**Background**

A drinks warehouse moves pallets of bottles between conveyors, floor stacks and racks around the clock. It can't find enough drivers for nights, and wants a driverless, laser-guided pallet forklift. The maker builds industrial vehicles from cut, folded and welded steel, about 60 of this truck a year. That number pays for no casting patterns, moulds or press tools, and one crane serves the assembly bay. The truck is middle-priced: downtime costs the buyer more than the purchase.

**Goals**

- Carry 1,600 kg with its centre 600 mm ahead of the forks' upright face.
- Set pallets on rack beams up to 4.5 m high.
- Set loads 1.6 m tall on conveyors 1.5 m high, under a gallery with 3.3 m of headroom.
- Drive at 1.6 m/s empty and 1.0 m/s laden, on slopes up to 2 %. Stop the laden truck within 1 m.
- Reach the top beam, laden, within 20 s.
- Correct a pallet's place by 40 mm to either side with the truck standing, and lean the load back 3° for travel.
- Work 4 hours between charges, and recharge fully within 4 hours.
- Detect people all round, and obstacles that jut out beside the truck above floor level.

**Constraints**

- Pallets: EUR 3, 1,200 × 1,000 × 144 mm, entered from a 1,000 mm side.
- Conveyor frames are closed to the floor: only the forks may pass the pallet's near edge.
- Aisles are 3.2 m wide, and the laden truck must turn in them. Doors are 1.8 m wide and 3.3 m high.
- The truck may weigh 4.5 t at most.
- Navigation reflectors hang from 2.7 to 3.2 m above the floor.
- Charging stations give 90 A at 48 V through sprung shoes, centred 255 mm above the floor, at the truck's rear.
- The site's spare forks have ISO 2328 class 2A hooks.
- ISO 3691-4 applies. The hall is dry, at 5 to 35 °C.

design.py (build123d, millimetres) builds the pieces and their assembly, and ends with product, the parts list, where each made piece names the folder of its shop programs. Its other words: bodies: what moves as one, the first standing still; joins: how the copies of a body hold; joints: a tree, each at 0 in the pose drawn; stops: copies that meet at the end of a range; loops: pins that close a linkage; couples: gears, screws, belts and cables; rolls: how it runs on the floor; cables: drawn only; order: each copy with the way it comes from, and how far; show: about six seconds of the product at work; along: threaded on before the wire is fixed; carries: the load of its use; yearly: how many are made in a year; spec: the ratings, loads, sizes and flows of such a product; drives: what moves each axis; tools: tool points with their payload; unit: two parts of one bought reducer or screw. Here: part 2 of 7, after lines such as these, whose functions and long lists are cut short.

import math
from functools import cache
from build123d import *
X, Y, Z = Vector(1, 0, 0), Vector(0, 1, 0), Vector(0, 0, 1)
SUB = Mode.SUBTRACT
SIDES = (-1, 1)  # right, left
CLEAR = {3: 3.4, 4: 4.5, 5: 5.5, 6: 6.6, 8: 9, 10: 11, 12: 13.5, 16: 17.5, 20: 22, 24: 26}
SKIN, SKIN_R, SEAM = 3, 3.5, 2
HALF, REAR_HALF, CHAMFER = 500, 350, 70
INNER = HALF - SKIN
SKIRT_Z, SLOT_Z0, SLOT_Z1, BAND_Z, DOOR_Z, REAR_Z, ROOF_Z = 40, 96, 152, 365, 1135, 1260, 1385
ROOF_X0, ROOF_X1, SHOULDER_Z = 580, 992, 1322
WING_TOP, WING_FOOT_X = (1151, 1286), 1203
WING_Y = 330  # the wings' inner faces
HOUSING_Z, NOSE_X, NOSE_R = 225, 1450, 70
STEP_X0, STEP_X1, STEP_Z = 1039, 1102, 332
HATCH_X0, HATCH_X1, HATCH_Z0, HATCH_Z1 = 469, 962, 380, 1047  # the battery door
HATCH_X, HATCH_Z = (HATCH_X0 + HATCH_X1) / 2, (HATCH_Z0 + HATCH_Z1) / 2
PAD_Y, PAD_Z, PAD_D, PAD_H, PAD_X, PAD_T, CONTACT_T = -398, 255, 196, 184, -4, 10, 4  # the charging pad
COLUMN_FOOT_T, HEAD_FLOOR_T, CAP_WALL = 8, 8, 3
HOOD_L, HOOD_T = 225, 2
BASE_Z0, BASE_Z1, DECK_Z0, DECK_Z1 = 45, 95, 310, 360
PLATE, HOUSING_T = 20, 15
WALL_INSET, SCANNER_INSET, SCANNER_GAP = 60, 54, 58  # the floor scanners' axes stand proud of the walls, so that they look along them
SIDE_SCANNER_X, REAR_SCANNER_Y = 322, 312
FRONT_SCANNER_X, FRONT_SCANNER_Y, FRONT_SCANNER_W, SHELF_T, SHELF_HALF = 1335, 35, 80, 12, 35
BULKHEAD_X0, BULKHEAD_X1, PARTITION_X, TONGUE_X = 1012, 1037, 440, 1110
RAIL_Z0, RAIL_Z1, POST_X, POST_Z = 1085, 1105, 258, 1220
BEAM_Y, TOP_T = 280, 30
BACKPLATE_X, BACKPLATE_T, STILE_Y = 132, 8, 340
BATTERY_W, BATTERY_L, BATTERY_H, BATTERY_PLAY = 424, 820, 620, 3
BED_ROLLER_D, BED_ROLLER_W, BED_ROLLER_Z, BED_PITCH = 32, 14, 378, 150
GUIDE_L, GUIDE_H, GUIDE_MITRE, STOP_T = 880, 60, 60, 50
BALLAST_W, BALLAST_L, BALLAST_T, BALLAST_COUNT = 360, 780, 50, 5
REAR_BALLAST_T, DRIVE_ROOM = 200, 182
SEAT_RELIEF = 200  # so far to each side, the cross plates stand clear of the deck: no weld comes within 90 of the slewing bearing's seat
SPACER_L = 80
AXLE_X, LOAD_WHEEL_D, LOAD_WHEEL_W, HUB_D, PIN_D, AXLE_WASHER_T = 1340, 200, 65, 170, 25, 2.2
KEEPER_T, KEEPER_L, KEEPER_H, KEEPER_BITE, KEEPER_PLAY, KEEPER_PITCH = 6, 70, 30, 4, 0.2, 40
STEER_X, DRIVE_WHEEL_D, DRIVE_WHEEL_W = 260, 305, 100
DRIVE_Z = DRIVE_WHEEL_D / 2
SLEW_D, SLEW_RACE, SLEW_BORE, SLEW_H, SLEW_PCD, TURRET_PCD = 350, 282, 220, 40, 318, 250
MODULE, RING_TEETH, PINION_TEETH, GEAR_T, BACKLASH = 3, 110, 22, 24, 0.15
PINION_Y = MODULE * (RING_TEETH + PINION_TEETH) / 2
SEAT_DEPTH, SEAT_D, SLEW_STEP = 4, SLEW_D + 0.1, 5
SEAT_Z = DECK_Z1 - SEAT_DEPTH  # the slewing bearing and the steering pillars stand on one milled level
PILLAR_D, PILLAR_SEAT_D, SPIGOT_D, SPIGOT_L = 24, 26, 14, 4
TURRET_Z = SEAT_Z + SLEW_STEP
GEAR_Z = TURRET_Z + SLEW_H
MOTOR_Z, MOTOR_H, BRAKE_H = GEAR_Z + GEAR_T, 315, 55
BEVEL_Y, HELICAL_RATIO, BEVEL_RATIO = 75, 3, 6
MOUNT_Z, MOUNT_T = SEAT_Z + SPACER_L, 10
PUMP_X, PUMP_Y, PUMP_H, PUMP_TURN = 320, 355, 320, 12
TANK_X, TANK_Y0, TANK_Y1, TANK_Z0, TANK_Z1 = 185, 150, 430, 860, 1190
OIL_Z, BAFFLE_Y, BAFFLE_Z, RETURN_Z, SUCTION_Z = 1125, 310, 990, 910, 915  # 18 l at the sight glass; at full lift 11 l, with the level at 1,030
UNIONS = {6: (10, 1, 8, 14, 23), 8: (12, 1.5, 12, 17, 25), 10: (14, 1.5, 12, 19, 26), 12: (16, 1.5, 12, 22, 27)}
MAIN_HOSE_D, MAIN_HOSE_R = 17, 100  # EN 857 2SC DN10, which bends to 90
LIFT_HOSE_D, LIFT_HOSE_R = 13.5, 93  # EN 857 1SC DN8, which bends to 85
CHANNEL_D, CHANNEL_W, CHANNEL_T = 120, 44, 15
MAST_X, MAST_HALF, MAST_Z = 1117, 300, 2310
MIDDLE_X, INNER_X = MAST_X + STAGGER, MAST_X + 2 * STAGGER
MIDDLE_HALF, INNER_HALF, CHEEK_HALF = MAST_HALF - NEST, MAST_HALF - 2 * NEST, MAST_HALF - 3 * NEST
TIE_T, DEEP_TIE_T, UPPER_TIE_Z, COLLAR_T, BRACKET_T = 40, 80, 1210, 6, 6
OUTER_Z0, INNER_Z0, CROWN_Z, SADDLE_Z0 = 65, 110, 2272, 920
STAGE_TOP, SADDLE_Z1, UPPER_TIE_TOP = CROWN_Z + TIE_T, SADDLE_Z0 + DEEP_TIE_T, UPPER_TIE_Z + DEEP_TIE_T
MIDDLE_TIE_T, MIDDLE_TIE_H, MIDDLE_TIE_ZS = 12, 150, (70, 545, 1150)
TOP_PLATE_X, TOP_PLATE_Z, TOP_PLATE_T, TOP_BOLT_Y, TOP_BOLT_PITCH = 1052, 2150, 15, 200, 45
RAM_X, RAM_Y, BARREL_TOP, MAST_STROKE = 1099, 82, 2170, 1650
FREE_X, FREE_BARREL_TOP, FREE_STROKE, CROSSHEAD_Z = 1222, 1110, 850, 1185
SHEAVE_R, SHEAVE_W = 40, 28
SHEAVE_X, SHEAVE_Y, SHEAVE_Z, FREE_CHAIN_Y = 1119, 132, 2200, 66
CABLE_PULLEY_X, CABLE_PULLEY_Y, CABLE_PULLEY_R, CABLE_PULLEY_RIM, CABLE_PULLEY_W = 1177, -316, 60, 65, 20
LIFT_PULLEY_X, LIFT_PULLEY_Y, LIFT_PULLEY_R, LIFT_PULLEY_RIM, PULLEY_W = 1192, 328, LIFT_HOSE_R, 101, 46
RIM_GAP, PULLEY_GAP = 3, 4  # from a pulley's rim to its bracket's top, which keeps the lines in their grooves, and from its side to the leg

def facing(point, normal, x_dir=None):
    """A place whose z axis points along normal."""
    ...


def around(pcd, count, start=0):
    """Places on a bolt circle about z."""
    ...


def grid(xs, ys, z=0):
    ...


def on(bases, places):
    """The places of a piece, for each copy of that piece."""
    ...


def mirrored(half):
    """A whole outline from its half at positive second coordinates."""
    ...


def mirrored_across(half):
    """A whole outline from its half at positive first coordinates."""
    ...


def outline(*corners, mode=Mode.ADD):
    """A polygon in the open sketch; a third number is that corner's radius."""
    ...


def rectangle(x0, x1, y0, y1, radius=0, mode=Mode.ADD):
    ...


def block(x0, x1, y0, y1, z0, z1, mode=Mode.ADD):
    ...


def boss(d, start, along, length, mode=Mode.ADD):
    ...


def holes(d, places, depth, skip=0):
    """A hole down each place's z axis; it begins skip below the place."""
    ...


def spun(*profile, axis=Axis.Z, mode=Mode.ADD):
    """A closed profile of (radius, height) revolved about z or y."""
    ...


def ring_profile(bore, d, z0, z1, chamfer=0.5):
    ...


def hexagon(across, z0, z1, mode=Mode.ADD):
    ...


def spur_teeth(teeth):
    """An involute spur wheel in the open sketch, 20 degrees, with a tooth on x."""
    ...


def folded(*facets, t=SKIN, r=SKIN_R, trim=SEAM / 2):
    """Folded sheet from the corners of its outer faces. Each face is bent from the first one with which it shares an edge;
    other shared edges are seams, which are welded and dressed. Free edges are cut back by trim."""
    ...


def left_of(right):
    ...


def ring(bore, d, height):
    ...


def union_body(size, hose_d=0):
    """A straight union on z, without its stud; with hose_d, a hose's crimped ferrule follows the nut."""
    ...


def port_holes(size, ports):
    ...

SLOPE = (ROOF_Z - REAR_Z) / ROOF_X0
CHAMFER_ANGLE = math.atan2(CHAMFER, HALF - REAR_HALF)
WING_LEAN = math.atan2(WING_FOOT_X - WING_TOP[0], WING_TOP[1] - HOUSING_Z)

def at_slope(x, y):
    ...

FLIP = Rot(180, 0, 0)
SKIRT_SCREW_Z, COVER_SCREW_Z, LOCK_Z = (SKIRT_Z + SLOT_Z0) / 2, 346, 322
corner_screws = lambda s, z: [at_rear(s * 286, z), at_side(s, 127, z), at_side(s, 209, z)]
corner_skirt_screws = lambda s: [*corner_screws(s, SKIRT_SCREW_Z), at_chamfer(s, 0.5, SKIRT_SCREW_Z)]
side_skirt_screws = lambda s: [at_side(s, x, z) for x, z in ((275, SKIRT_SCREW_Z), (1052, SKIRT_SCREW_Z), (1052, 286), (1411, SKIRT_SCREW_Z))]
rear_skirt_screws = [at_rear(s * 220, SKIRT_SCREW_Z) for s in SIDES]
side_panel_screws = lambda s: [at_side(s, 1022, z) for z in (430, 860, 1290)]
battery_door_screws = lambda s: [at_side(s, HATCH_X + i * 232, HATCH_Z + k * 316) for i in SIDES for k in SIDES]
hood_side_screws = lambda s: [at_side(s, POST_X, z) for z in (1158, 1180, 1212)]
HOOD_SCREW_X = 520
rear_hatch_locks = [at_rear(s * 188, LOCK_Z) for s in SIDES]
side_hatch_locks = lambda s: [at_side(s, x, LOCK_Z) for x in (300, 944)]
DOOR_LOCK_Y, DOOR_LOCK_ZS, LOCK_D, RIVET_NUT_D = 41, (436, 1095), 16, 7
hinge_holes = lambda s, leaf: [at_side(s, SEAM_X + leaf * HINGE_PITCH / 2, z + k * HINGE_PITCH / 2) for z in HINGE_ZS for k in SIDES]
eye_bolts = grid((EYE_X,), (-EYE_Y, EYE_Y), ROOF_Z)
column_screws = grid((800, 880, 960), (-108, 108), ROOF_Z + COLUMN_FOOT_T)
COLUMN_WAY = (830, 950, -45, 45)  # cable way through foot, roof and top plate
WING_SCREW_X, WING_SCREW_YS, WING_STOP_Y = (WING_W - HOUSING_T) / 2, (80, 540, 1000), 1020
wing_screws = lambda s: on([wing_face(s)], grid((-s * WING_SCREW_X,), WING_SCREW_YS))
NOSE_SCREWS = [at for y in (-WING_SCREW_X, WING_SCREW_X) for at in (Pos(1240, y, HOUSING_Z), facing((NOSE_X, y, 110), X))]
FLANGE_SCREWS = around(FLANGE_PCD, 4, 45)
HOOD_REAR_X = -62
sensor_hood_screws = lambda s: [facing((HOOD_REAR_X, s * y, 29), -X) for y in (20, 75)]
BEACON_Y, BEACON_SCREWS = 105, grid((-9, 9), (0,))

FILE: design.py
def make_right_sensor_hood():
    rear, front, top, lip, low, skirt = HOOD_REAR_X, 68, 50, 12, -50, -100
    with BuildPart() as hood:
        folded([(rear, 0, top), (front, 0, top), (front, -HOOD_L, top), (rear, -HOOD_L, top)],
               [(rear, 0, top), (rear, -HOOD_L, top), (rear, -HOOD_L, lip + 3), (rear, skirt, lip + 3), (rear, skirt, lip), (rear, 0, lip)],
               [(rear, 0, top), (front, 0, top), (front, 0, low), (-28, 0, low), (rear, 0, lip)],
               [(rear, 0, lip), (rear, skirt, lip), (-28, skirt, low), (-28, 0, low)], t=HOOD_T, r=HOOD_T, trim=0)
        end = facing((0, 0, 0), Y)
        holes(CLEAR[5], on([end], FLANGE_SCREWS), HOOD_T)
        holes(40, [end], HOOD_T)
        holes(CLEAR[4], on([Pos(0, -BEACON_Y, top)], BEACON_SCREWS), HOOD_T)
        holes(7, [Pos(0, 12 - BEACON_Y, top)], HOOD_T)
        holes(CLEAR[4], sensor_hood_screws(-1), HOOD_T)
        with BuildSketch(Plane.YZ.offset(rear)):  # windows on the scanner's lamps
            with Locations((-150, 29), (-195, 29)):
                RectangleRounded(30, 18, 5)
        extrude(amount=HOOD_T, mode=SUB)
    return hood.part


def make_left_sensor_hood():
    return left_of(make_right_sensor_hood())


# ---------------------------------------------------------------- Chassis

WALL_Y, REAR_WALL_Y, SHORT_WALL_X = HALF - WALL_INSET, -338, 125
BATTERY_X = HATCH_X + 0.5
steer_axis = Pos(STEER_X, 0, 0)
slew_screws = on([steer_axis * Pos(0, 0, SEAT_Z + 26)], around(SLEW_PCD, 8, 22.5))
mounts = [steer_axis * Rot(0, 0, turn) * Pos(0, PINION_Y, MOUNT_Z) for turn in (180, 0)]  # steering motor, steering encoder
MOUNT_LEGS, MOUNT_SCREWS = grid((-68, 68), (-18, 32)), grid((-38, 38), (-38, 38))
pillars = on(mounts, [Pos(0, 0, -SPACER_L) * leg for leg in MOUNT_LEGS])
floor_scanners = [facing((x, y, DECK_Z0 - SPACER_L), Z, inward) for x, y, inward in (
    (SIDE_SCANNER_X, SCANNER_INSET - HALF, Y), (SCANNER_INSET, REAR_SCANNER_Y, X), (SIDE_SCANNER_X, HALF - SCANNER_INSET, -Y))]  # right, rear, left
SCANNER_LEGS = grid((0,), (-34, 34))
front_scanner = Pos(FRONT_SCANNER_X, FRONT_SCANNER_Y, BASE_Z0 + SHELF_T)
FRONT_SCANNER_SCREWS = on(grid((-28, 28), (-28, 28)), [FLIP])
distribution, DISTRIBUTION = Pos(59, 0, DECK_Z1), (46, 360, 60)
pump = Pos(PUMP_X, PUMP_Y, DECK_Z1)
PUMP_SCREWS = around(190, 4, 45)
ballast_bolts = grid((BATTERY_X,), (-270, 270), BASE_Z1 + BALLAST_COUNT * BALLAST_T)
battery_stops = [Pos(BATTERY_X, 0, DECK_Z1) * Rot(0, 0, turn) * Pos(0, BATTERY_L / 2, 0) for turn in (180, 0)]
STOP_SCREWS = grid((-170, 170), (32,))
battery_guides = [Pos(BATTERY_X, 0, DECK_Z1) * Rot(0, 0, turn) * Pos(BATTERY_W / 2 + BATTERY_PLAY + PLATE / 2, 0, 0) for turn in (180, 0)]
BED_ROLLERS = [facing((-PLATE / 2, (k - 2.5) * BED_PITCH, BED_ROLLER_Z - DECK_Z1), -X, Z) for k in range(6)]
MAST_BOLT_YS = (-245, -175, 175, 245)
MAST_WASHER_T, FOOT_BOLT_HOLE, UPPER_BOLT_HOLE = 6, 18.5, 25  # the foot bolts place the mast; the wide upper holes take up what welding leaves
FOOT_BOLT_XS, FOOT_BOLT_Z, FOOT_SHIM_T = (1068, 1100), BASE_Z1 + TIE_T / 2, 2
foot_bolts = [facing((x, s * (WING_Y + HOUSING_T), FOOT_BOLT_Z), Y * s) for s in SIDES for x in FOOT_BOLT_XS]
upper_bolts = [facing((BULKHEAD_X0, y, UPPER_TIE_Z + DEEP_TIE_T / 2), -X) for y in MAST_BOLT_YS]
axles = [facing((AXLE_X, s * INNER, LOAD_WHEEL_D / 2), Y * -s) for s in SIDES]
axle_keepers = [facing((AXLE_X, s * WING_Y, (LOAD_WHEEL_D - PIN_D - KEEPER_H) / 2 + KEEPER_BITE - KEEPER_PLAY), Y * -s) for s in SIDES]
KEEPER_SCREWS = grid((-KEEPER_PITCH / 2, KEEPER_PITCH / 2), (0,), KEEPER_T)
backplate_screws = [facing((BACKPLATE_X, s * STILE_Y, z), -X) for s in SIDES for z in (500, 780, 1040)]
tank_screws = [facing((PARTITION_X - SKIN, y, z), -X) for y in (TANK_Y0 + 40, TANK_Y1 - 40) for z in (TANK_Z0 - 16, TANK_Z1 + 16)]
valve_block = facing((PARTITION_X, -200, 690), -X)
VALVE_SCREWS = grid((-62, 62), (-45, 45))
brake_resistor = facing((PARTITION_X, -380, 760), -X)
RESISTOR_SCREWS = grid((0,), (-140, 140))
battery_plug = facing((850, -415, 1036), -Y, Z)  # behind the right battery door; the socket stands just above the battery's way out
PLUG_L, PLUG_SCREWS = 160, grid((20, 60), (0,))
SUPPLY_Z, SUPPLY_HALF, SUPPLY_PORT_Y, SUPPLY_WAY_Z, SENSOR_WAY_Y, HOSE_Z = 430, 50, 24, 580, 100, 1100
supply_block = facing((BULKHEAD_X1, 0, SUPPLY_Z), X)
SUPPLY_SCREWS, PRESSURE_PORT = grid((-40, 40), (18,)), facing((SUPPLY_HALF, -8, 20), X)
CHARGE_WAY_X, CHARGE_WAY_D, SCANNER_WAY_D, BULKHEAD_WAY_D = 150, 80, 22, 44
charge_way, scanner_ways = Pos(CHARGE_WAY_X, PAD_Y, DECK_Z1), on(floor_scanners, [Pos(-15, 0, SPACER_L + DECK_Z1 - DECK_Z0)])
bulkhead_ways = [facing((BULKHEAD_X1, y, z), X)  # lift hose, leads of the front scanner and the pressure sensor, and leads into the wings
                 for y, z in ((-SUPPLY_PORT_Y, HOSE_Z), (0, SUPPLY_WAY_Z), (SENSOR_WAY_Y, SUPPLY_WAY_Z), (-420, 1130), (420, 1130))]
PARTITION_WAY, SERVICE_ZS = (-440, 130, 1040, 1185), (175, 280)


def chassis_plan(front):
    """Half of the plan inside the skin."""
    corner = REAR_HALF - SKIN * math.tan(CHAMFER_ANGLE / 2), CHAMFER + SKIN * math.tan(math.pi / 4 - CHAMFER_ANGLE / 2)
    return [(SKIN, corner[0], 20), (corner[1], INNER, 12), (front, INNER)]


def unit_screws(size):
    """Two ears, at opposite corners."""
    return [Pos(s * (size[0] / 2 - 9), s * (size[1] / 2 + 8), 4) for s in SIDES]


def make_base_plate():
    """The mast stands on its tongue, which is notched for the heads of the cylinders' screws."""
    with BuildPart() as plate:
        with BuildSketch(Plane.XY.offset(BASE_Z0)):
            outline(*mirrored([*chassis_plan(BULKHEAD_X1), (BULKHEAD_X1, MAST_HALF), (TONGUE_X, MAST_HALF, 10)]))
            with Locations(steer_axis):
                Circle(175, mode=SUB)
            for s in SIDES:
                rectangle(RAM_X - 14, TONGUE_X + 20, s * RAM_Y - 14, s * RAM_Y + 14, 10, SUB)
        extrude(amount=BASE_Z1 - BASE_Z0)
        holes(6, [*corner_skirt_screws(-1), *corner_skirt_screws(1), *rear_skirt_screws, side_skirt_screws(-1)[0], side_skirt_screws(1)[0]], 17, SKIN)
        holes(20, ballast_bolts, BASE_Z1 - BASE_Z0, BALLAST_COUNT * BALLAST_T)
    return plate.part


def make_scanner_shelf():
    """It reaches from the tongue under the mast, and carries the front scanner between the forks."""
    rear, front, right, left = (middle + s * (FRONT_SCANNER_W / 2 + 5) for middle in (FRONT_SCANNER_X, FRONT_SCANNER_Y) for s in SIDES)
    with BuildPart() as shelf:
        with BuildSketch(Plane.XY.offset(BASE_Z0)):
            outline((TONGUE_X, -SHELF_HALF), (rear - 50, -SHELF_HALF, 20), (rear, right, 20), (front, right, 10), (front, left, 10), (rear, left, 20),
                    (rear - 50, SHELF_HALF, 20), (TONGUE_X, SHELF_HALF))
            with Locations((FREE_X, 0)):  # for the head of the free-lift cylinder's screw
                Circle(13, mode=SUB)
        extrude(amount=SHELF_T)
        holes(CLEAR[5], on([front_scanner], FRONT_SCANNER_SCREWS), SHELF_T, -SHELF_T)
    return shelf.part


def make_deck_blank():
    with BuildPart() as deck:
        with BuildSketch(Plane.XY.offset(DECK_Z0)):
            outline(*mirrored(chassis_plan(BULKHEAD_X0)))
            with Locations(steer_axis):
                Circle(SLEW_RACE / 2 + 3, mode=SUB)
            with Locations((BATTERY_X, 0)):
                RectangleRounded(BALLAST_W + 20, BALLAST_L + 20, 25, mode=SUB)
            with Locations((CHARGE_WAY_X, PAD_Y)):
                Circle(CHARGE_WAY_D / 2, mode=SUB)
        extrude(amount=DECK_Z1 - DECK_Z0)
        for s in SIDES:
            holes(6, corner_screws(s, COVER_SCREW_Z), 17, SKIN)
            holes(8, side_hatch_locks(s), 22, SKIN)
        holes(8, rear_hatch_locks, 22, SKIN)
        holes(12, slew_screws, 32 + SEAT_DEPTH, 26 - SEAT_DEPTH)
        holes(10, pillars, 34 + SEAT_DEPTH, -SEAT_DEPTH)
        holes(5, on([distribution], unit_screws(DISTRIBUTION)), 14, 4)
        holes(10, on([pump], PUMP_SCREWS), 26)
        holes(12, on(battery_stops, STOP_SCREWS), 28)
        holes(CLEAR[8], on(floor_scanners, SCANNER_LEGS), DECK_Z1 - DECK_Z0, DECK_Z0 - DECK_Z1 - SPACER_L)
        holes(SCANNER_WAY_D, scanner_ways, DECK_Z1 - DECK_Z0)
    return deck.part


def make_deck():
    """The slewing bearing's seat and the pillars' sockets are milled in one set-up in the flat plate, and so fix the steering gears' centres."""
    with BuildPart() as deck:
        add(make_deck_blank())
        boss(SEAT_D, (STEER_X, 0, SEAT_Z), Z, SEAT_DEPTH, SUB)
        holes(PILLAR_SEAT_D, pillars, SEAT_DEPTH, -SEAT_DEPTH)
        holes(SPIGOT_D, pillars, SPIGOT_L)
    return deck.part


def wall(length, *opening):
    """A plate on edge between base and deck; it forms the back of the scanner slot."""
    with BuildPart() as plate:
        with BuildSketch(Plane.XZ):
            rectangle(0, length, BASE_Z1, DECK_Z0)
            if opening:
                rectangle(*opening, 15, SUB)
        extrude(amount=-PLATE)
    return plate.part


def make_rear_wall():
    """With the drive unit steered square, the wheel bolts are reached through its opening; steered the other way, the gearbox's oil plugs."""
    with BuildPart() as plate:
        add(wall(REAR_SCANNER_Y - SCANNER_GAP - REAR_WALL_Y, -90 - REAR_WALL_Y, 90 - REAR_WALL_Y, *SERVICE_ZS))
        with BuildSketch(Plane.XZ):
            rectangle(-SEAT_RELIEF - REAR_WALL_Y, SEAT_RELIEF - REAR_WALL_Y, DECK_Z0 - 5, DECK_Z0 + 10, 4)
        extrude(amount=-PLATE, mode=SUB)
    return plate.part


def make_corner_wall():
    return wall(102, 20, 84, PAD_Z - 25, PAD_Z + 25)


def make_short_wall():
    return wall(SIDE_SCANNER_X - SCANNER_GAP - SHORT_WALL_X)


def make_side_wall():
    return wall(BULKHEAD_X0 - SIDE_SCANNER_X - SCANNER_GAP)


def make_bulkhead():
    with BuildPart() as plate:
        with BuildSketch(Plane.YZ.offset(BULKHEAD_X0)):
            outline(*mirrored_across([(INNER, BASE_Z1), (INNER, SHOULDER_Z - 8), (415, 1348)]))
            for s in SIDES:
                rectangle(s * 250, s * (WING_Y - 2), 1080, 1180, 15, SUB)  # hoses to the mast
        extrude(amount=BULKHEAD_X1 - BULKHEAD_X0)
        holes(BULKHEAD_WAY_D, bulkhead_ways, BULKHEAD_X1 - BULKHEAD_X0)
        holes(6, side_panel_screws(-1) + side_panel_screws(1), 17, SKIN)
        holes(UPPER_BOLT_HOLE, upper_bolts, BULKHEAD_X1 - BULKHEAD_X0)
        holes(8, on([supply_block], SUPPLY_SCREWS), BULKHEAD_X1 - BULKHEAD_X0)
    return plate.part


def make_partition():
    """It parts the motor bay from the battery."""
    with BuildPart() as plate:
        with BuildSketch(Plane.YZ.offset(PARTITION_X)):
            outline(*mirrored_across([(INNER, DECK_Z1), (INNER, 1255), (REAR_HALF, 1335)]))
            rectangle(*PARTITION_WAY, 25, SUB)
            rectangle(-SEAT_RELIEF, SEAT_RELIEF, DECK_Z1 - 20, DECK_Z1 + 20, 15, SUB)
        extrude(amount=PLATE)
        holes(8, tank_screws, PLATE, SKIN)
        holes(8, on([valve_block], VALVE_SCREWS), PLATE)
        holes(6, on([brake_resistor], RESISTOR_SCREWS), PLATE)
    return plate.part


def make_wing_plate():
    """Inner cheek of a wheel housing, and the rib that stiffens the bulkhead beside the mast."""
    top = HOUSING_Z - SKIN
    edge = lambda z: (WING_FOOT_X - SKIN / math.cos(WING_LEAN) - (z - HOUSING_Z) * math.tan(WING_LEAN), z)
    shift = Pos(0, WING_Y + HOUSING_T / 2, 0)
    with BuildPart() as plate:
        with BuildSketch(Plane.XZ):
            outline((BULKHEAD_X1, BASE_Z0), (NOSE_X - SKIN, BASE_Z0), (NOSE_X - SKIN, top, NOSE_R), edge(top), edge(1280), (BULKHEAD_X1, 1348))
        extrude(amount=HOUSING_T / 2, both=True)
        boss(PIN_D, (AXLE_X, -HOUSING_T / 2, LOAD_WHEEL_D / 2), Y, HOUSING_T, SUB)
        holes(6, on([shift], wing_screws(-1)), 17, SKIN)
        holes(6, on([Pos(0, WING_SCREW_X, 0)], NOSE_SCREWS[:2]), 17, SKIN)
        holes(8, on([shift * axle_keepers[0]], KEEPER_SCREWS), HOUSING_T, KEEPER_T)
        holes(FOOT_BOLT_HOLE, on([shift], foot_bolts[:2]), HOUSING_T)
    return plate.part


def make_housing_plate():
    """Behind the side skirt, the mast's foot bolts and their key pass through its slot."""
    top = HOUSING_Z - SKIN
    with BuildPart() as plate:
        with BuildSketch(Plane.XZ):
            outline((BULKHEAD_X1, BASE_Z0), (NOSE_X - SKIN, BASE_Z0), (NOSE_X - SKIN, top, NOSE_R), (1170, top, 20), (1070, STEP_Z), (BULKHEAD_X1, STEP_Z))
            with Locations((sum(FOOT_BOLT_XS) / 2, FOOT_BOLT_Z)):
                SlotCenterToCenter(FOOT_BOLT_XS[1] - FOOT_BOLT_XS[0], 32, mode=SUB)
        extrude(amount=HOUSING_T / 2, both=True)
        boss(PIN_D, (AXLE_X, -HOUSING_T / 2, LOAD_WHEEL_D / 2), Y, HOUSING_T, SUB)
        holes(6, side_skirt_screws(-1)[1:], HOUSING_T, HALF - HOUSING_T / 2)
        holes(6, on([Pos(0, WING_SCREW_X, 0)], NOSE_SCREWS[:2]), 17, SKIN)
    return plate.part


def make_roof_beam():
    under = lambda x: (x, REAR_Z + SLOPE * x - SKIN * math.hypot(1, SLOPE))
    seat = ROOF_Z - SKIN - TOP_T
    with BuildPart() as beam:
        with BuildSketch(Plane.XZ):
            outline((PARTITION_X + PLATE, 1210), (BULKHEAD_X0, 1210), (BULKHEAD_X0, seat - 4), (995, seat), (570, seat), under(550), under(PARTITION_X + PLATE))
        extrude(amount=PLATE / 2, both=True)
        holes(6, [at_slope(HOOD_SCREW_X, 0)], 17, SKIN)
    return beam.part


def make_top_plate():
    with BuildPart() as plate:
        with BuildSketch(Plane.XY.offset(ROOF_Z - SKIN)):
            rectangle(620, 984, -320, 320, 15)
            rectangle(*COLUMN_WAY, 20, SUB)
        extrude(amount=-TOP_T)
        holes(24, eye_bolts, TOP_T, SKIN)
        holes(10, column_screws, TOP_T, SKIN + COLUMN_FOOT_T)
    return plate.part


def make_door_post():
    with BuildPart() as post:
        block(POST_X - 15, POST_X + 15, -INNER, PLATE - INNER, DECK_Z1, POST_Z)
        holes(5, hinge_holes(-1, 1), PLATE, SKIN)
        holes(6, hood_side_screws(-1), PLATE, SKIN)
    return post.part


def make_cabinet_rail():
    """It ties the door posts and the stiles together, and the tongues of the doors' upper locks turn in behind its lips."""
    stile = BACKPLATE_X + BACKPLATE_T + PLATE
    with BuildPart() as rail:
        with BuildSketch(Plane.XY.offset(RAIL_Z0)):
            outline(*mirrored([(SKIN, 335), (60, 440), (150, INNER - 1), (POST_X - 15, INNER - 1), (POST_X - 15, 455), (stile + 8, 455, 20), (stile + 8, 300, 10),
                               (54, 300, 20)]))
            outline(*mirrored([(0, 66), (SKIN + PLATE, 66), (SKIN + PLATE, 92, 5), (38, 92, 5)]), mode=SUB)
        extrude(amount=RAIL_Z1 - RAIL_Z0)
    return rail.part


def make_stile():
    with BuildPart() as stile:
        block(BACKPLATE_X + BACKPLATE_T, BACKPLATE_X + BACKPLATE_T + PLATE, -STILE_Y - 15, 15 - STILE_Y, DECK_Z1, RAIL_Z0)
        holes(8, backplate_screws[:3], PLATE, BACKPLATE_T)
    return stile.part


def make_lock_keeper():
    with BuildPart() as keeper:
        with BuildSketch(Plane.YZ.offset(SKIN)):
            outline(*mirrored_across([(65, DECK_Z1), (65, DOOR_LOCK_ZS[0] - 16, 5)]))
        extrude(amount=PLATE)
    return keeper.part


def jamb(x0, x1, screws):
    with BuildPart() as strip:
        block(x0, x1, -INNER, 10 - INNER, HATCH_Z0 - 12, HATCH_Z1 + 12)
        holes(6, screws, 10, SKIN)
    return strip.part


def make_rear_jamb():
    return jamb(PARTITION_X + PLATE, PARTITION_X + PLATE + 40, battery_door_screws(-1)[:2])


def make_front_jamb():
    return jamb(BULKHEAD_X0 - 80, BULKHEAD_X0, battery_door_screws(-1)[2:])


def make_plug_bracket():
    spot = battery_plug.position
    with BuildPart() as bracket:
        block(spot.X - 45, BULKHEAD_X0, spot.Y, spot.Y + 15, spot.Z + 4, spot.Z + 74)
        holes(6, on([battery_plug], PLUG_SCREWS), 15)
    return bracket.part


def make_bed_roller():
    """The battery rolls out sideways on these. The ring turns on the stud, and both are drawn as one"""
    rim = BED_ROLLER_D / 2
    with BuildPart() as roller:
        spun((0, -19), (6, -19), (6, 0), (10, 0), (10, 0.6), (rim, 0.6, 0.5), (rim, 0.6 + BED_ROLLER_W, 0.5), (0, 0.6 + BED_ROLLER_W))
        hexagon(6, BED_ROLLER_W - 5, BED_ROLLER_W + 1, SUB)
    return roller.part


def make_battery_guide():
    """It carries the rollers; its mitred ends lead the battery in."""
    lead_in = PLATE / 2 * math.tan(math.radians(GUIDE_MITRE))
    with BuildPart() as guide:
        with BuildSketch():
            outline(*mirrored([(-PLATE / 2, GUIDE_L / 2 - lead_in), (PLATE / 2, GUIDE_L / 2 + lead_in)]))
        extrude(amount=GUIDE_H)
        holes(12, BED_ROLLERS, PLATE)
    return guide.part


def make_battery_stop():
    """It is unscrewed to draw the battery out sideways."""
    with BuildPart() as stop:
        with BuildSketch():
            outline(*mirrored_across([(BATTERY_W / 2, 0.5, 3), (BATTERY_W / 2, 62, 15)]))
            with Locations(*STOP_SCREWS):
                Circle(CLEAR[12] / 2, mode=SUB)
        extrude(amount=STOP_T)
    return stop.part


def make_counterweight():
    """A crane lowers it by two M16 eye bolts."""
    with BuildPart() as plate:
        with BuildSketch():
            RectangleRounded(BALLAST_W, BALLAST_L, 25)
            with Locations(*[(0, at.position.Y) for at in ballast_bolts]):
                Circle(CLEAR[20] / 2, mode=SUB)
        extrude(amount=BALLAST_T)
        holes(16, grid((0,), (-150, 150), BALLAST_T), 34)
    return plate.part


def make_rear_counterweight():
    """The left one. It lies beside the drive wheel, whose grip it gives to the laden truck."""
    with BuildPart() as slab:
        with BuildSketch():
            outline((110, 145, 10), (110, 325, 20), (170, 385, 20), (480, 385, 20), (480, 100, 20), (STEER_X + 100, 100), (STEER_X - 100, 145))
            with Locations(steer_axis):
                Circle(DRIVE_ROOM, mode=SUB)
        extrude(amount=REAR_BALLAST_T)
    return slab.part


# ---------------------------------------------------------------- Load wheels

BEARING_D, BEARING_W, BEARING_RACE = 62, 17, 36.6  # 6305: 23.4 kN, and 11.6 at rest, against 5.4 with the rated load
HUB_BORE, SPACER_BORE = 55, PIN_D + 0.5
AXLE_PLAY = (INNER - WING_Y - 2 * HOUSING_T - 2 * LOAD_WHEEL_W - 3 * AXLE_WASHER_T) / 2
load_wheels = on(axles, [Pos(0, 0, HOUSING_T + AXLE_PLAY + AXLE_WASHER_T + k * (LOAD_WHEEL_W + AXLE_WASHER_T)) for k in (0, 1)])
load_bearings = on(load_wheels, [Pos(0, 0, 0), Pos(0, 0, LOAD_WHEEL_W) * FLIP])


def make_wheel_hub():
    seat, w = BEARING_D / 2 - 0.01, LOAD_WHEEL_W
    with BuildPart() as hub:
        spun((seat + 0.6, 0), (HUB_D / 2 - 1, 0), (HUB_D / 2, 1), (HUB_D / 2, w - 1), (HUB_D / 2 - 1, w), (seat + 0.6, w), (seat, w - 0.6), (seat, w - BEARING_W),
             (HUB_BORE / 2, w - BEARING_W), (HUB_BORE / 2, BEARING_W), (seat, BEARING_W), (seat, 0.6))
    return hub.part


def make_load_tyre():
    with BuildPart() as tyre:
        spun((HUB_D / 2 + 0.02, 0), (LOAD_WHEEL_D / 2, 0, 4), (LOAD_WHEEL_D / 2, LOAD_WHEEL_W, 4), (HUB_D / 2 + 0.02, LOAD_WHEEL_W))
    return tyre.part


def sleeve(bore, d, length, chamfer=0.5):
    with BuildPart() as part:
        spun(*ring_profile(bore, d, 0, length, chamfer))
    return part.part


AXLE_L = INNER - WING_Y + 2 * KEEPER_T
KEEPER_SLOT_Z, KEEPER_SLOT_W = INNER - WING_Y, KEEPER_T + KEEPER_PLAY


def make_axle_pin_blank():
    return sleeve(0, PIN_D - 0.03, AXLE_L, 1)


def make_axle_pin():
    """The keeper stands in the slot across its inner end, so that it can neither walk nor turn."""
    with BuildPart() as pin:
        add(make_axle_pin_blank())
        block(-PIN_D, PIN_D, -PIN_D, KEEPER_BITE - PIN_D / 2, KEEPER_SLOT_Z, KEEPER_SLOT_Z + KEEPER_SLOT_W, SUB)
    return pin.part


def make_axle_keeper():
    """After DIN 15058."""
    with BuildPart() as keeper:
        with BuildSketch():
            RectangleRounded(KEEPER_L, KEEPER_H, 3)
        extrude(amount=KEEPER_T)
        holes(CLEAR[8], KEEPER_SCREWS, KEEPER_T)
    return keeper.part


def make_bearing_spacer():
    return sleeve(SPACER_BORE, 32, LOAD_WHEEL_W - 2 * BEARING_W)


def make_axle_washer():
    """The outer one is faced to suit the welded housing."""
    return ring(SPACER_BORE, 32, AXLE_WASHER_T)


# ---------------------------------------------------------------- Drive and steering

RIM_D, WHEEL_PILOT_D, WEB_Y0, WEB_Y1 = 250, 60, 20, 35
TURRET_SCREWS, TURRET_DOWELS = around(TURRET_PCD, 6), around(TURRET_PCD, 2, 30)
WHEEL_BOLTS = [facing((50 * math.sin(a), WEB_Y0, 50 * math.cos(a)), -Y) for a in (math.radians(72 * k) for k in range(5))]
BRAKE_SCREWS, ENCODER_SCREWS = around(112, 3, 30), grid((-36, 36), (0,))
PINION_BORE, KEY_W, KEY_H, KEY_L, KEY_SEAT, KEYWAY_TOP = 25, 8, 7, 22, 8.5, 15.8  # DIN 6885 key
KEY_Z = (GEAR_T - KEY_L) / 2
HELICAL_Z0, HELICAL_Z1, INPUT_R = 322, 347, BEVEL_Y / (HELICAL_RATIO + 1)
MOTOR_PILOT_D, UNIT_PILOT_D, PILOT_PLAY = 160, 68, 0.04
DOWEL_D, DOWEL_L, DOWEL_SEAT = 8, 36, 15
DOWEL_SLOT_L, DOWEL_SLOT_W, SLOT_PILOT_D = DOWEL_D + 2, DOWEL_D + PILOT_PLAY, 7
SPLINE_FLATS, SPLINE_PLAY = 24, 0.2


def slewing_race(play, rise=0):
    """The row of balls between the rings, as one bead with four lines of contact"""
    r, z, half = SLEW_RACE / 2, SLEW_H / 2 + rise, 6 + play
    return (r - half, z), (r, z - half), (r + half, z), (r, z + half)


def make_slewing_outer():
    with BuildPart() as outer:
        spun(*ring_profile(SLEW_RACE + 0.2, SLEW_D, 0, SLEW_H, 1))
        spun(*slewing_race(0.1, SLEW_STEP), mode=SUB)
        holes(CLEAR[12], on([Pos(0, 0, SLEW_H)], around(SLEW_PCD, 8, 22.5)), SLEW_H)
        holes(20, on([Pos(0, 0, SLEW_H)], around(SLEW_PCD, 8, 22.5)), SLEW_H - 26)
    return outer.part


def make_slewing_inner():
    with BuildPart() as inner:
        spun(*ring_profile(SLEW_BORE, SLEW_RACE, 0, SLEW_H, 1))
        spun(*slewing_race(0))
        holes(CLEAR[10], on([Pos(0, 0, SLEW_H)], TURRET_SCREWS), SLEW_H)
        holes(DOWEL_D, on([Pos(0, 0, SLEW_H)], TURRET_DOWELS), DOWEL_SEAT + 1)
    return inner.part


def make_ring_gear_blank(spare=0):
    """Its ground faces and bore carry and centre the traction motor."""
    with BuildPart() as gear:
        with BuildSketch(Plane.XY.offset(-spare)):
            Circle(MODULE * (RING_TEETH + 2) / 2)
            Circle(MOTOR_PILOT_D / 2, mode=SUB)
            with Locations(*TURRET_SCREWS):
                Circle(CLEAR[10] / 2, mode=SUB)
            for at, d in zip(TURRET_DOWELS, (DOWEL_D, SLOT_PILOT_D)):
                with Locations(at):
                    Circle(d / 2, mode=SUB)
        extrude(amount=GEAR_T + 2 * spare)
    return gear.part


def make_ring_gear():
    """One dowel places it by a reamed hole. The other clocks it by a radial slot, which takes up any error in their distance."""
    with BuildPart() as gear:
        add(make_ring_gear_blank())
        with BuildSketch():
            spur_teeth(RING_TEETH)
            with Locations(TURRET_DOWELS[1]):
                SlotOverall(DOWEL_SLOT_L, DOWEL_SLOT_W, mode=SUB)
        extrude(amount=GEAR_T, mode=Mode.INTERSECT)
    return gear.part


def make_steering_pinion():
    with BuildPart() as pinion:
        with BuildSketch():
            spur_teeth(PINION_TEETH)
            Circle(PINION_BORE / 2, mode=SUB)
            rectangle(0, KEYWAY_TOP, -KEY_W / 2, KEY_W / 2, mode=SUB)
        extrude(amount=GEAR_T)
    return pinion.part


def make_pinion_key():
    with BuildPart() as key:
        block(KEY_SEAT, KEY_SEAT + KEY_H, -KEY_W / 2 + 0.01, KEY_W / 2 - 0.01, KEY_Z, KEY_Z + KEY_L)
    return key.part


def make_steering_mount():
    with BuildPart() as plate:
        with BuildSketch():
            outline(*mirrored_across([(52, -52, 8), (86, -36, 12), (86, 54, 10)]))
            Circle(UNIT_PILOT_D / 2, mode=SUB)
            with Locations(*MOUNT_LEGS):
                Circle(SPIGOT_D / 2, mode=SUB)
            with Locations(*MOUNT_SCREWS):
                Circle(4, mode=SUB)
        extrude(amount=MOUNT_T)
    return plate.part


def make_steering_pillar():
    """Its spigots stand in the deck and in the steering mount."""
    bore, spigot, tip = CLEAR[10] / 2, (SPIGOT_D - PILOT_PLAY) / 2, SPIGOT_L - 0.5
    end = [(bore, tip), (spigot - 0.5, tip), (spigot, tip - 0.5), (spigot, 0), (PILLAR_D / 2, 0)]
    with BuildPart() as pillar:
        spun(*[(r, -z) for r, z in end], *[(r, SPACER_L + z) for r, z in reversed(end)])
    return pillar.part

def make_spacer():
    return sleeve(CLEAR[10], 24, SPACER_L)


def flanged_unit(*profile):
    """A unit on the steering mount: square flange, pilot, and a bore for its output shaft."""
    pilot = (UNIT_PILOT_D - PILOT_PLAY) / 2
    with BuildPart() as case:
        with BuildSketch():
            RectangleRounded(96, 96, 10)
        extrude(amount=10)
        spun((0, -6), (pilot - 0.5, -6), (pilot, -5.5), (pilot, 10), *profile)
        boss(30.1, (0, 0, -6), Z, 46, SUB)
        holes(CLEAR[8], on([Pos(0, 0, 10)], MOUNT_SCREWS), 10)
    return case.part


def make_steering_motor():
    return flanged_unit((44, 10), (44, 110), (40, 110), (40, 120), (46, 120, 3), (46, 270, 6), (30, 270), (30, 300, 4), (0, 300))


def make_steering_encoder():
    return flanged_unit((36, 10), (36, 44), (29, 44), (29, 90, 4), (0, 90))


def make_output_shaft():
    """Its origin is at the pinion's lower face."""
    top = MOUNT_Z + MOUNT_T - GEAR_Z + 39.9
    with BuildPart() as shaft:
        spun((0, 0.3), (PINION_BORE / 2 - 0.01, 0.3), (PINION_BORE / 2 - 0.01, GEAR_T), (15, GEAR_T), (15, top), (0, top))
        block(KEY_SEAT, PINION_BORE, -KEY_W / 2, KEY_W / 2, KEY_Z, KEY_Z + KEY_L, SUB)
        boss(8, (0, 0, 0), Z, 20, SUB)
    return shaft.part


def make_gearbox_case():
    """Its origin lies on the floor, under the steering axis."""
    with BuildPart() as case:
        spun((0, DECK_Z0), (SLEW_RACE / 2 - 1, DECK_Z0, 6), (SLEW_RACE / 2 - 1, TURRET_Z), (SLEW_BORE / 2 - 0.05, TURRET_Z), (SLEW_BORE / 2 - 0.05, TURRET_Z + 15),
            (0, TURRET_Z + 15))
        with BuildSketch(Plane.YZ):
            outline((54, DRIVE_Z), (140, DRIVE_Z), (140, 265), (118, 300), (118, DECK_Z0 + 4), (54, DECK_Z0 + 4))
        extrude(amount=62, both=True)
        with BuildSketch(Plane.XZ.offset(-54)):
            with Locations((0, DRIVE_Z)):
                Circle(97)
        extrude(amount=-70)
        boss(110, (0, 124, DRIVE_Z), Y, 28)
        boss(172, (0, 90, DRIVE_Z), Y, 20, SUB)
        boss(45.1, (0, 54, DRIVE_Z), Y, 90, SUB)
        boss(2 * INPUT_R + 3, (0, 0, HELICAL_Z0 - 0.2), Z, 26.2, SUB)
        boss(40.1, (0, 0, HELICAL_Z1), Z, 40, SUB)
        boss(52.1, (0, 0, HELICAL_Z1 + 7.9), Z, 12.2, SUB)
        boss(2 * (BEVEL_Y - INPUT_R) + 2, (0, BEVEL_Y, HELICAL_Z0 - 1), Z, 27, SUB)
        boss(30.1, (0, BEVEL_Y, 207), Z, 116, SUB)
        holes(10, on([Pos(0, 0, TURRET_Z)], TURRET_SCREWS), 24)
    return case.part


def make_gearbox_input():
    with BuildPart() as shaft:
        spun((0, HELICAL_Z0), (INPUT_R - 0.2, HELICAL_Z0), (INPUT_R - 0.2, HELICAL_Z1 + 1), (20, HELICAL_Z1 + 1), (20, GEAR_Z), (0, GEAR_Z))
        boss(52, (0, 0, HELICAL_Z1 + 8), Z, 12)
        hexagon(SPLINE_FLATS, GEAR_Z - 35, GEAR_Z, SUB)  # splined socket
    return shaft.part


def make_gearbox_layshaft():
    with BuildPart() as shaft:
        spun((0, 208), (11, 208), (15, 236), (15, HELICAL_Z0), (BEVEL_Y - INPUT_R - 0.2, HELICAL_Z0), (BEVEL_Y - INPUT_R - 0.2, HELICAL_Z1), (0, HELICAL_Z1))
    return shaft.part


def make_gearbox_output():
    """Wheel flange, shaft and crown wheel."""
    with BuildPart() as shaft:
        spun((0, 22), (29.95, 22), (29.95, 35), (66, 35), (66, 52), (22.5, 52), (22.5, 90.5), (85, 90.5), (85, 109), (22.5, 109), (22.5, 143), (0, 143), axis=Axis.Y)
        holes(12, WHEEL_BOLTS, 17, 15)
    return shaft.part


def make_drive_wheel():
    half, rim, pilot = DRIVE_WHEEL_W / 2, RIM_D / 2, WHEEL_PILOT_D / 2
    with BuildPart() as wheel:
        spun((pilot, WEB_Y0), (95, WEB_Y0, 10), (108, -half), (rim - 1, -half), (rim, 2 - half), (rim, half - 2), (rim - 1, half), (90, half), (75, WEB_Y1),
            (pilot + 1, WEB_Y1), (pilot, WEB_Y1 - 1), axis=Axis.Y)
        holes(CLEAR[12], WHEEL_BOLTS, 15)
    return wheel.part


def make_drive_tyre():
    half = DRIVE_WHEEL_W / 2
    with BuildPart() as tyre:
        spun((RIM_D / 2 + 0.02, -half), (DRIVE_Z, -half, 6), (DRIVE_Z, half, 6), (RIM_D / 2 + 0.02, half), axis=Axis.Y)
    return tyre.part


def make_traction_stator():
    with BuildPart() as stator:
        fins = [p for k in range(10) for p in ((102, 50 + 22 * k), (110, 52 + 22 * k), (110, 60 + 22 * k), (102, 62 + 22 * k))]
        pilot = (MOTOR_PILOT_D - PILOT_PLAY) / 2
        spun((17.55, -6), (pilot - 1, -6), (pilot, -5), (pilot, 0), (137, 0), (137, 15), (102, 15), *fins, (102, 280), (110, 280), (110, MOTOR_H, 5), (17.55, MOTOR_H),
             (17.55, 290), (90, 290), (90, 250), (60.5, 250), (60.5, 60), (90, 60), (90, 20), (17.55, 20))
        for turn in (150, 180, 210):  # phase terminals
            boss(20, (Rot(0, 0, turn) * Pos(90, 0, MOTOR_H)).position, Z, 20)
        holes(CLEAR[10], on([Pos(0, 0, 15)], TURRET_SCREWS), 15)
        holes(6, on([Pos(0, 0, MOTOR_H)], BRAKE_SCREWS), 18)
    return stator.part


def make_traction_rotor():
    """It floats in the gearbox's socket: its shoulder and its tip both stand clear."""
    shoulder = 2 - GEAR_T
    with BuildPart() as rotor:
        spun((0, shoulder), (17.5, shoulder), (17.5, 60), (60, 60), (60, 250), (17.5, 250), (17.5, MOTOR_H + 8), (0, MOTOR_H + 8))
        hexagon(SPLINE_FLATS - SPLINE_PLAY, shoulder - 34, shoulder)  # splines
        hexagon(24, MOTOR_H + 8, MOTOR_H + 20)
        boss(12, (0, 0, MOTOR_H + 20), Z, BRAKE_H + 5)
    return rotor.part


def make_brake_body():
    with BuildPart() as brake:
        spun((20, 0), (65, 0), (65, BRAKE_H, 2), (16, BRAKE_H), (16, 20.3), (49, 20.3), (49, 7.7), (20, 7.7))
        block(-8, 8, -83, -64, 20, 40)  # hand release, for towing
        boss(10, (0, -76, 40), Z, 90)
        boss(20, (0, -76, 130), Z, 24)
        holes(CLEAR[6], on([Pos(0, 0, BRAKE_H)], BRAKE_SCREWS), BRAKE_H)
        holes(4, on([Pos(0, 0, BRAKE_H)], ENCODER_SCREWS), 10)
    return brake.part


def make_brake_disc():
    with BuildPart() as disc:
        boss(96, (0, 0, 8), Z, 12)
        hexagon(24.04, 8, 20, SUB)
    return disc.part


def make_motor_encoder():
    with BuildPart() as encoder:
        with BuildSketch():
            SlotOverall(86, 24)
        extrude(amount=3)
        boss(58, (0, 0, 0), Z, 40)
        boss(12.1, (0, 0, 0), Z, 28, SUB)
        holes(CLEAR[4], on([Pos(0, 0, 3)], ENCODER_SCREWS), 3)
    return encoder.part


# ---------------------------------------------------------------- Hydraulic supply

TANK_Y = (TANK_Y0 + TANK_Y1) / 2
TANK_BOSS_H, FILTER_X, FILTER_Y, STRAINER_ELBOW, STRAINER_DROP = 15, 394, 245, 28, 55
SUCTION_X = TANK_X - TANK_BOSS_H - STRAINER_ELBOW
SUCTION_Y = PUMP_Y + (PUMP_X - SUCTION_X) * math.tan(math.radians(PUMP_TURN))  # in line with the pump's inlet
large_ports = [facing((TANK_X, SUCTION_Y, SUCTION_Z), -X), facing((FILTER_X, FILTER_Y, TANK_Z1), Z)]  # suction and return, on either side of the baffle
tank_ports = [facing((TANK_X + 45, TANK_Y1 - 75, TANK_Z0), -Z), facing((TANK_X, TANK_Y1 - 38, OIL_Z), -X)]  # coupling and sight glass, behind the left door
strainer, return_filter = (at * Pos(0, 0, TANK_BOSS_H) for at in large_ports)
FILTER_PORT = facing((0, -40, 32), -Y)
gear_pump = pump * Pos(0, 0, PUMP_H) * Rot(0, 0, -PUMP_TURN)
GEAR_PUMP_SCREWS = grid((0,), (-53, 53))  # SAE A flange
PUMP_INLET, PUMP_OUTLET = (facing((s * 50, 0, 45), X * s) for s in SIDES)
ELBOW_OUTLET, SUCTION_HOSE_D, SUCTION_REACH = facing((-12, 0, 28), -X), 28, 45
VALVE_W, VALVE_H, VALVE_D, VALVE_COILS = 150, 160, 60, [(0, y) for y in (-45, 0, 45)]
MAIN_PORTS = [facing((-VALVE_W / 2, -10, 35), -X), *[facing((x, VALVE_H / 2, VALVE_D - 14), Y) for x in (-50, 53)]]  # pump, lift, tank
AUX_PORTS = [facing((x, VALVE_H / 2, VALVE_D - 14), Y) for x in (18, -10)]
SUPPLY_INLET, FREE_LIFT_PORT = (facing((s * SUPPLY_PORT_Y, 30, 20), Y) for s in SIDES)
JOINT_L, JOINT_NUT_L = 22, 14  # the bulkhead coupling's threaded spigot, and the pipe's nut on its end
RAM_PORTS = [facing((s * SUPPLY_PORT_Y, -30, 20), -Y) for s in SIDES]


def tank_side(x):
    """From x, at the back, to a little beyond the rear wall."""
    return [(x, TANK_Z0 - 30), (TANK_X - 6, TANK_Z0 - 6), (TANK_X - 6, TANK_Z1 + 6), (x, TANK_Z1 + 30)]


def make_tank_back():
    """An angle that hangs on the partition; its leg is the tank's left side."""
    z0, z1 = TANK_Z0 - 30, TANK_Z1 + 30
    with BuildPart() as back:
        folded([(PARTITION_X, y, z) for y, z in ((TANK_Y0, z0), (TANK_Y1, z0), (TANK_Y1, z1), (TANK_Y0, z1))],
               [(x, TANK_Y1, z) for x, z in tank_side(PARTITION_X)], trim=0)
        holes(CLEAR[8], tank_screws, SKIN)
    return back.part


def make_tank_side():
    with BuildPart() as side:
        with BuildSketch(Plane.XZ.offset(-TANK_Y0)):
            outline(*reversed(tank_side(PARTITION_X - SKIN)))
        extrude(amount=SKIN, dir=Y)
    return side.part


def make_tank_wrapper():
    """Floor, rear wall and lid, welded between the sides."""
    with BuildPart() as wrapper:
        x1, r = PARTITION_X - SKIN - 0.1, SKIN_R
        with BuildSketch(Plane.XZ.offset(-TANK_Y)):
            outline((x1, TANK_Z0), (TANK_X, TANK_Z0, r + SKIN), (TANK_X, TANK_Z1, r + SKIN), (x1, TANK_Z1), (x1, TANK_Z1 - SKIN),
                    (TANK_X + SKIN, TANK_Z1 - SKIN, r), (TANK_X + SKIN, TANK_Z0 + SKIN, r), (x1, TANK_Z0 + SKIN))
        extrude(amount=(TANK_Y1 - TANK_Y0) / 2 - SKIN - 0.1, both=True)
        fillet(wrapper.edges().filter_by(Axis.Z).group_by(Axis.X)[-1].group_by(Axis.Y)[-1], SKIN_R)  # these corners lie in the back's bend
        holes(26, tank_ports, SKIN)
        holes(38, large_ports, SKIN)
    return wrapper.part


def make_tank_baffle():
    """Returning oil must rise over it, and sheds its air and dirt on the way; the cut corners let both sides drain."""
    x0, x1, z0, cut = TANK_X + SKIN, PARTITION_X - SKIN, TANK_Z0 + SKIN, 10
    with BuildPart() as baffle:
        with BuildSketch(Plane.XZ.offset(-BAFFLE_Y)):
            outline((x0, BAFFLE_Z), (x0, z0 + cut), (x0 + cut, z0), (x1 - cut, z0), (x1 - 0.5, z0 + cut), (x1 - 0.5, BAFFLE_Z))
        extrude(amount=SKIN)
    return baffle.part


def tank_boss(thread, d):
    with BuildPart() as collar:
        spun((thread / 2, 0), (d / 2, 0), (d / 2, TANK_BOSS_H - 1), (d / 2 - 1, TANK_BOSS_H), (thread / 2, TANK_BOSS_H))
    return collar.part


def make_tank_boss():
    """DIN 3852 port, M24 x 1.5."""
    return tank_boss(24, 40)


def make_large_tank_boss():
    """DIN 3852 port, M36 x 2."""
    return tank_boss(36, 52)


def make_suction_strainer():
    """It is screwed in from outside, and comes out for cleaning. The mesh over its windows is left out"""
    with BuildPart() as unit:
        spun((0, -130), (16, -130), (16, -14), (18, -14), (18, 0), (0, 0))
        hexagon(46, 0, 10)
        block(-16, 16, -16, 16, 10, STRAINER_ELBOW + 16)
        boss(SUCTION_HOSE_D + 4, (0, -16, STRAINER_ELBOW), -Y, STRAINER_DROP - 16)
        boss(19, (0, 0, STRAINER_ELBOW), -Y, STRAINER_DROP, SUB)
        boss(24, (0, 0, -127), Z, 127 + STRAINER_ELBOW + 10, SUB)
        for turn in (0, 90):
            with Locations(Rot(0, 0, turn) * Pos(0, 0, -75)):
                Box(40, 14, 90, mode=SUB)
    return unit.part


def make_suction_union():
    with BuildPart() as coupling:
        boss(24, (0, 0, -14), Z, 14)
        hexagon(32, 0, 12)
        boss(SUCTION_HOSE_D + 4, (0, 0, 12), Z, SUCTION_REACH - 12)
        boss(18, (0, 0, -14), Z, 14 + SUCTION_REACH, SUB)
    return coupling.part


def make_pump_elbow():
    thread, _, length, across, _ = UNIONS[12]
    with BuildPart() as outlet:
        union_body(12, MAIN_HOSE_D)
    with BuildPart() as elbow:
        boss(thread, (0, 0, 0), -Z, length)
        hexagon(across, 0, 9)
        block(-12, 10, -10, 10, 9, 38)
        add(ELBOW_OUTLET * outlet.part)
        boss(10, (0, 0, -length), Z, length + 33, SUB)
        holes(10, [ELBOW_OUTLET], 69, -57)
    return elbow.part


def make_return_filter():
    """Its drop pipe lets the oil out at 1.1 m/s, 120 under the lowest level."""
    mouth = RETURN_Z - TANK_Z1 - TANK_BOSS_H
    with BuildPart() as unit:
        spun((10.5, mouth), (12.5, mouth), (12.5, -14), (18, -14), (18, 0), (26, 0), (26, 8), (38, 8), (38, 60, 5), (20, 60), (20, 78, 4), (0, 78), (0, 44), (10.5, 44))
        boss(30, FILTER_PORT.position, Y, 15)
        port_holes(12, [FILTER_PORT])
        holes(10, [FILTER_PORT], 35)
    return unit.part


def make_oil_coupling():
    with BuildPart() as coupling:
        boss(24, (0, 0, -12), Z, 12)
        hexagon(32, 0, 12)
        spun((0, 12), (11, 12), (11, 24), (14, 24), (14, 42, 3), (0, 42))
    return coupling.part


def make_sight_glass():
    with BuildPart() as glass:
        boss(24, (0, 0, -10), Z, 10)
        hexagon(32, 0, 9)
        boss(20, (0, 0, 7), Z, 2, SUB)
    return glass.part


def make_pump_motor():
    with BuildPart() as motor:
        with BuildSketch():
            RectangleRounded(164, 164, 15)
        extrude(amount=14)
        spun((0, 14), (82, 14), (82, 60), (85, 60), (85, PUMP_H - 40), (82, PUMP_H - 40), (82, PUMP_H, 6), (0, PUMP_H))
        block(-105, -80, -50, 50, 220, 270)
        holes(CLEAR[10], on([Pos(0, 0, 14)], PUMP_SCREWS), 14)
        holes(10, on([pump.inverse() * gear_pump], GEAR_PUMP_SCREWS), 24)
    return motor.part


def make_gear_pump():
    with BuildPart() as unit:
        with BuildSketch():
            SlotOverall(132, 50, rotation=90)
        extrude(amount=12)
        with BuildSketch():
            RectangleRounded(100, 82, 20)
        extrude(amount=85)
        holes(24, [PUMP_INLET], 17)
        port_holes(12, [PUMP_OUTLET])
        holes(CLEAR[10], on([Pos(0, 0, 12)], GEAR_PUMP_SCREWS), 12)
    return unit.part


def manifold(width, height, depth, screws, d, coils, coil_l=32):
    """A valve block with its solenoids."""
    with BuildPart() as valve:
        block(-width / 2, width / 2, -height / 2, height / 2, 0, depth)
        for x, y in coils:
            boss(32, (x, y, depth), Z, coil_l)
        holes(CLEAR[d], on([Pos(0, 0, depth)], screws), depth)
    return valve.part


def make_valve_block():
    """A long key reaches its manual lowering screw through the backplate's lower slot."""
    with BuildPart() as valve:
        add(manifold(VALVE_W, VALVE_H, VALVE_D, VALVE_SCREWS, 8, VALVE_COILS))
        boss(16, (52, 12, VALVE_D), Z, 14)
        holes(6, [Pos(52, 12, VALVE_D + 14)], 6)
        port_holes(12, MAIN_PORTS)
        port_holes(8, AUX_PORTS)
    return valve.part


def make_supply_block():
    with BuildPart() as valve:
        add(manifold(2 * SUPPLY_HALF, 60, 40, SUPPLY_SCREWS, 8, []))
        port_holes(12, [SUPPLY_INLET, *RAM_PORTS])
        port_holes(10, [FREE_LIFT_PORT, PRESSURE_PORT])
    return valve.part


def make_pressure_sensor():
    """It weighs the load by the pressure under the lift cylinders."""
    with BuildPart() as sensor:
        boss(14, (0, 0, -12), Z, 12)
        hexagon(22, 0, 10)
        spun((0, 10), (10.5, 10), (10.5, 48, 2), (6, 48), (6, 60), (0, 60))
    return sensor.part


def make_hose_joint():
    """A bulkhead coupling, which joins the free-lift hose to its pipe."""
    with BuildPart() as joint:
        union_body(10, LIFT_HOSE_D)
        hexagon(22, 0, 7)
        boss(16, (0, 0, 0), -Z, JOINT_L)
        boss(8, (0, 0, -JOINT_L), Z, 100, SUB)
    return joint.part


def make_pipe_nut():
    """Its origin lies on the spigot's end."""
    with BuildPart() as cap:
        hexagon(UNIONS[10][3], -JOINT_NUT_L / 2, JOINT_NUT_L / 2)
        boss(16, (0, 0, 0), Z, JOINT_NUT_L, SUB)
        holes(10.2, [Location()], JOINT_NUT_L)
    return cap.part


# ---------------------------------------------------------------- Mast

STUB_D, STUB_SEAT_D, ROLLER_W, ROLLER_TREAD, PAD_SEAT_L, SHIM_T = 25, 45, 22, 29, 14, 0.5
STUB_TOP = 2 + ROLLER_W + 0.2
ANCHOR_THREAD, LONG_ANCHOR_THREAD, ANCHOR_EYE = 80, 120, 42
REAR_CHAIN_X, FRONT_CHAIN_X = SHEAVE_X - SHEAVE_R, SHEAVE_X + SHEAVE_R  # the strands to the outer and to the inner stage
CHANNEL_XS = [x + CHANNEL_D / 2 for x in (MAST_X, MIDDLE_X, INNER_X)]
MIDDLE_TIE_X = MIDDLE_X - MIDDLE_TIE_T
OUTER_TIE_X, INNER_TIE_X = MIDDLE_TIE_X - 4, INNER_X - 4  # the outer stage's ties reach so far forward, the inner stage's so far back
TOP_BRACKET_X = TOP_PLATE_X + TOP_PLATE_T
top_bolts = [facing((TOP_PLATE_X, s * TOP_BOLT_Y, 2235 + k * TOP_BOLT_PITCH), -X) for s in SIDES for k in (-1, 0, 1)]
spare_holes = [facing((TOP_PLATE_X, s * 250, 2225 + k * 60), -X) for s in SIDES for k in (-1, 0, 1)]
bracket_screws = grid((MIDDLE_X + 11, MIDDLE_X + CHANNEL_D - 11), (11 - MIDDLE_HALF, MIDDLE_HALF - 11), STAGE_TOP)
CABLE_PULLEY_Z, LIFT_PULLEY_Z = (STAGE_TOP - RIM_GAP - rim for rim in (CABLE_PULLEY_RIM, LIFT_PULLEY_RIM))
GUARD_X0, GUARD_X1, GUARD_Z, GUARD_T = MIDDLE_X - 2, CABLE_PULLEY_X + 32, 2182, 12
GUARD_Y = CABLE_PULLEY_Y - CABLE_PULLEY_W / 2 - PULLEY_GAP - BRACKET_T
rams = [Pos(RAM_X, s * RAM_Y, 0) * Rot(0, 0, 90 * s) for s in SIDES]
FOOT_PINS, FOOT_PIN_D, FOOT_PIN_L = grid((-18, 18), (0,)), 10, 12  # they turn a cylinder's port to its pipe
LIFT_PORT, FREE_PORT = Pos(-50, 0, 70), facing((0, 45, 28), Y)
PIN_SEAT = 12  # from a pulley pin's seat to its screw's head
clevises = [at * Rot(0, 0, 90) for at in grid((SHEAVE_X,), (-SHEAVE_Y, SHEAVE_Y), SHEAVE_Z)]
CLEVIS_W, CLEVIS_T, CLEVIS_TIP, CLEVIS_BACK, CLEVIS_GAP = 50, 45, 22, 20, SHEAVE_W + 0.2
CLEVIS_H, CLEVIS_SCREWS = CROWN_Z - SHEAVE_Z, grid((0,), (-11, 11))
PIN_GROOVE_D, PIN_GROOVE_W, PIN_RIM, CIRCLIP_T, SHEAVE_PIN_PLAY = 23.9, 1.3, 2.5, 1.2, 0.4  # for circlips DIN 471 25 x 1.2
SHEAVE_PIN_L = CLEVIS_T + SHEAVE_PIN_PLAY + 2 * (PIN_GROOVE_W + PIN_RIM)
PIN_GROOVE_ZS = (PIN_RIM, SHEAVE_PIN_L - PIN_RIM - PIN_GROOVE_W)
STOP_X1 = 1214
stop_screws = grid((1190,), (-112, -40, 40, 112), STAGE_TOP + TIE_T)
collar_screws = grid((FREE_X - 14,), (-56, 56), SADDLE_Z1 + COLLAR_T)
mast_encoder = Pos(BULKHEAD_X1 + 42, 0, UPPER_TIE_TOP)
WIRE_SCREWS, WIRE_X = grid((0,), (-36, 36)), 31
# The end of an inner tie laps round the upright's rear flange, is relieved at its corner, and clears the chain, the carriage's cheek and its rollers
TOE_Y, TIE_LAP_X, TIE_NOSE_X = INNER_HALF - CHANNEL_W, INNER_X - 17, 1206
TIE_END = [(INNER_TIE_X, SHEAVE_Y - 20), (INNER_X, SHEAVE_Y - 16), (INNER_X, SHEAVE_Y + 16), (TIE_LAP_X, SHEAVE_Y + 21), (TIE_LAP_X, INNER_HALF - 6), (INNER_X, INNER_HALF - 6),
           (INNER_X, TOE_Y + 8), (INNER_X - 2, TOE_Y + 4), (INNER_X - 2, TOE_Y, 2), (INNER_X + 12, TOE_Y), (INNER_X + 20, TOE_Y - 16), (INNER_X + 20, SHEAVE_Y - 3),
           (TIE_NOSE_X, SHEAVE_Y - 5, 4)]
# Each reeved line is gripped at both ends of its moving span; one clamp of each span slides in slots, to tension it
CLAMP_L, CLAMP_H, FLAT_CLAMP_H, CLAMP_SINK, CLAMP_PLATE_T, TENSION_SLOT = 30, 20, 16, 3.5, 8, 50
HOSE_CLAMP_SCREWS, MAST_CLAMP_SCREWS, CARRIAGE_CLAMP_SCREWS = (grid((-half, half), (0,), height - CLAMP_SINK) for half, height in ((32, CLAMP_H), (19, CLAMP_H), (42, FLAT_CLAMP_H)))
CLAMP_Z, ARM_CLAMP_Z, LINE_ARM_X = 1550, 390, MIDDLE_X + CHANNEL_D + 5
hose_clamps = [facing((MAST_X - CLAMP_PLATE_T, MAST_HALF + 41, CLAMP_Z), -X, Y), facing((LINE_ARM_X + CLAMP_PLATE_T, LIFT_PULLEY_Y, ARM_CLAMP_Z), X)]
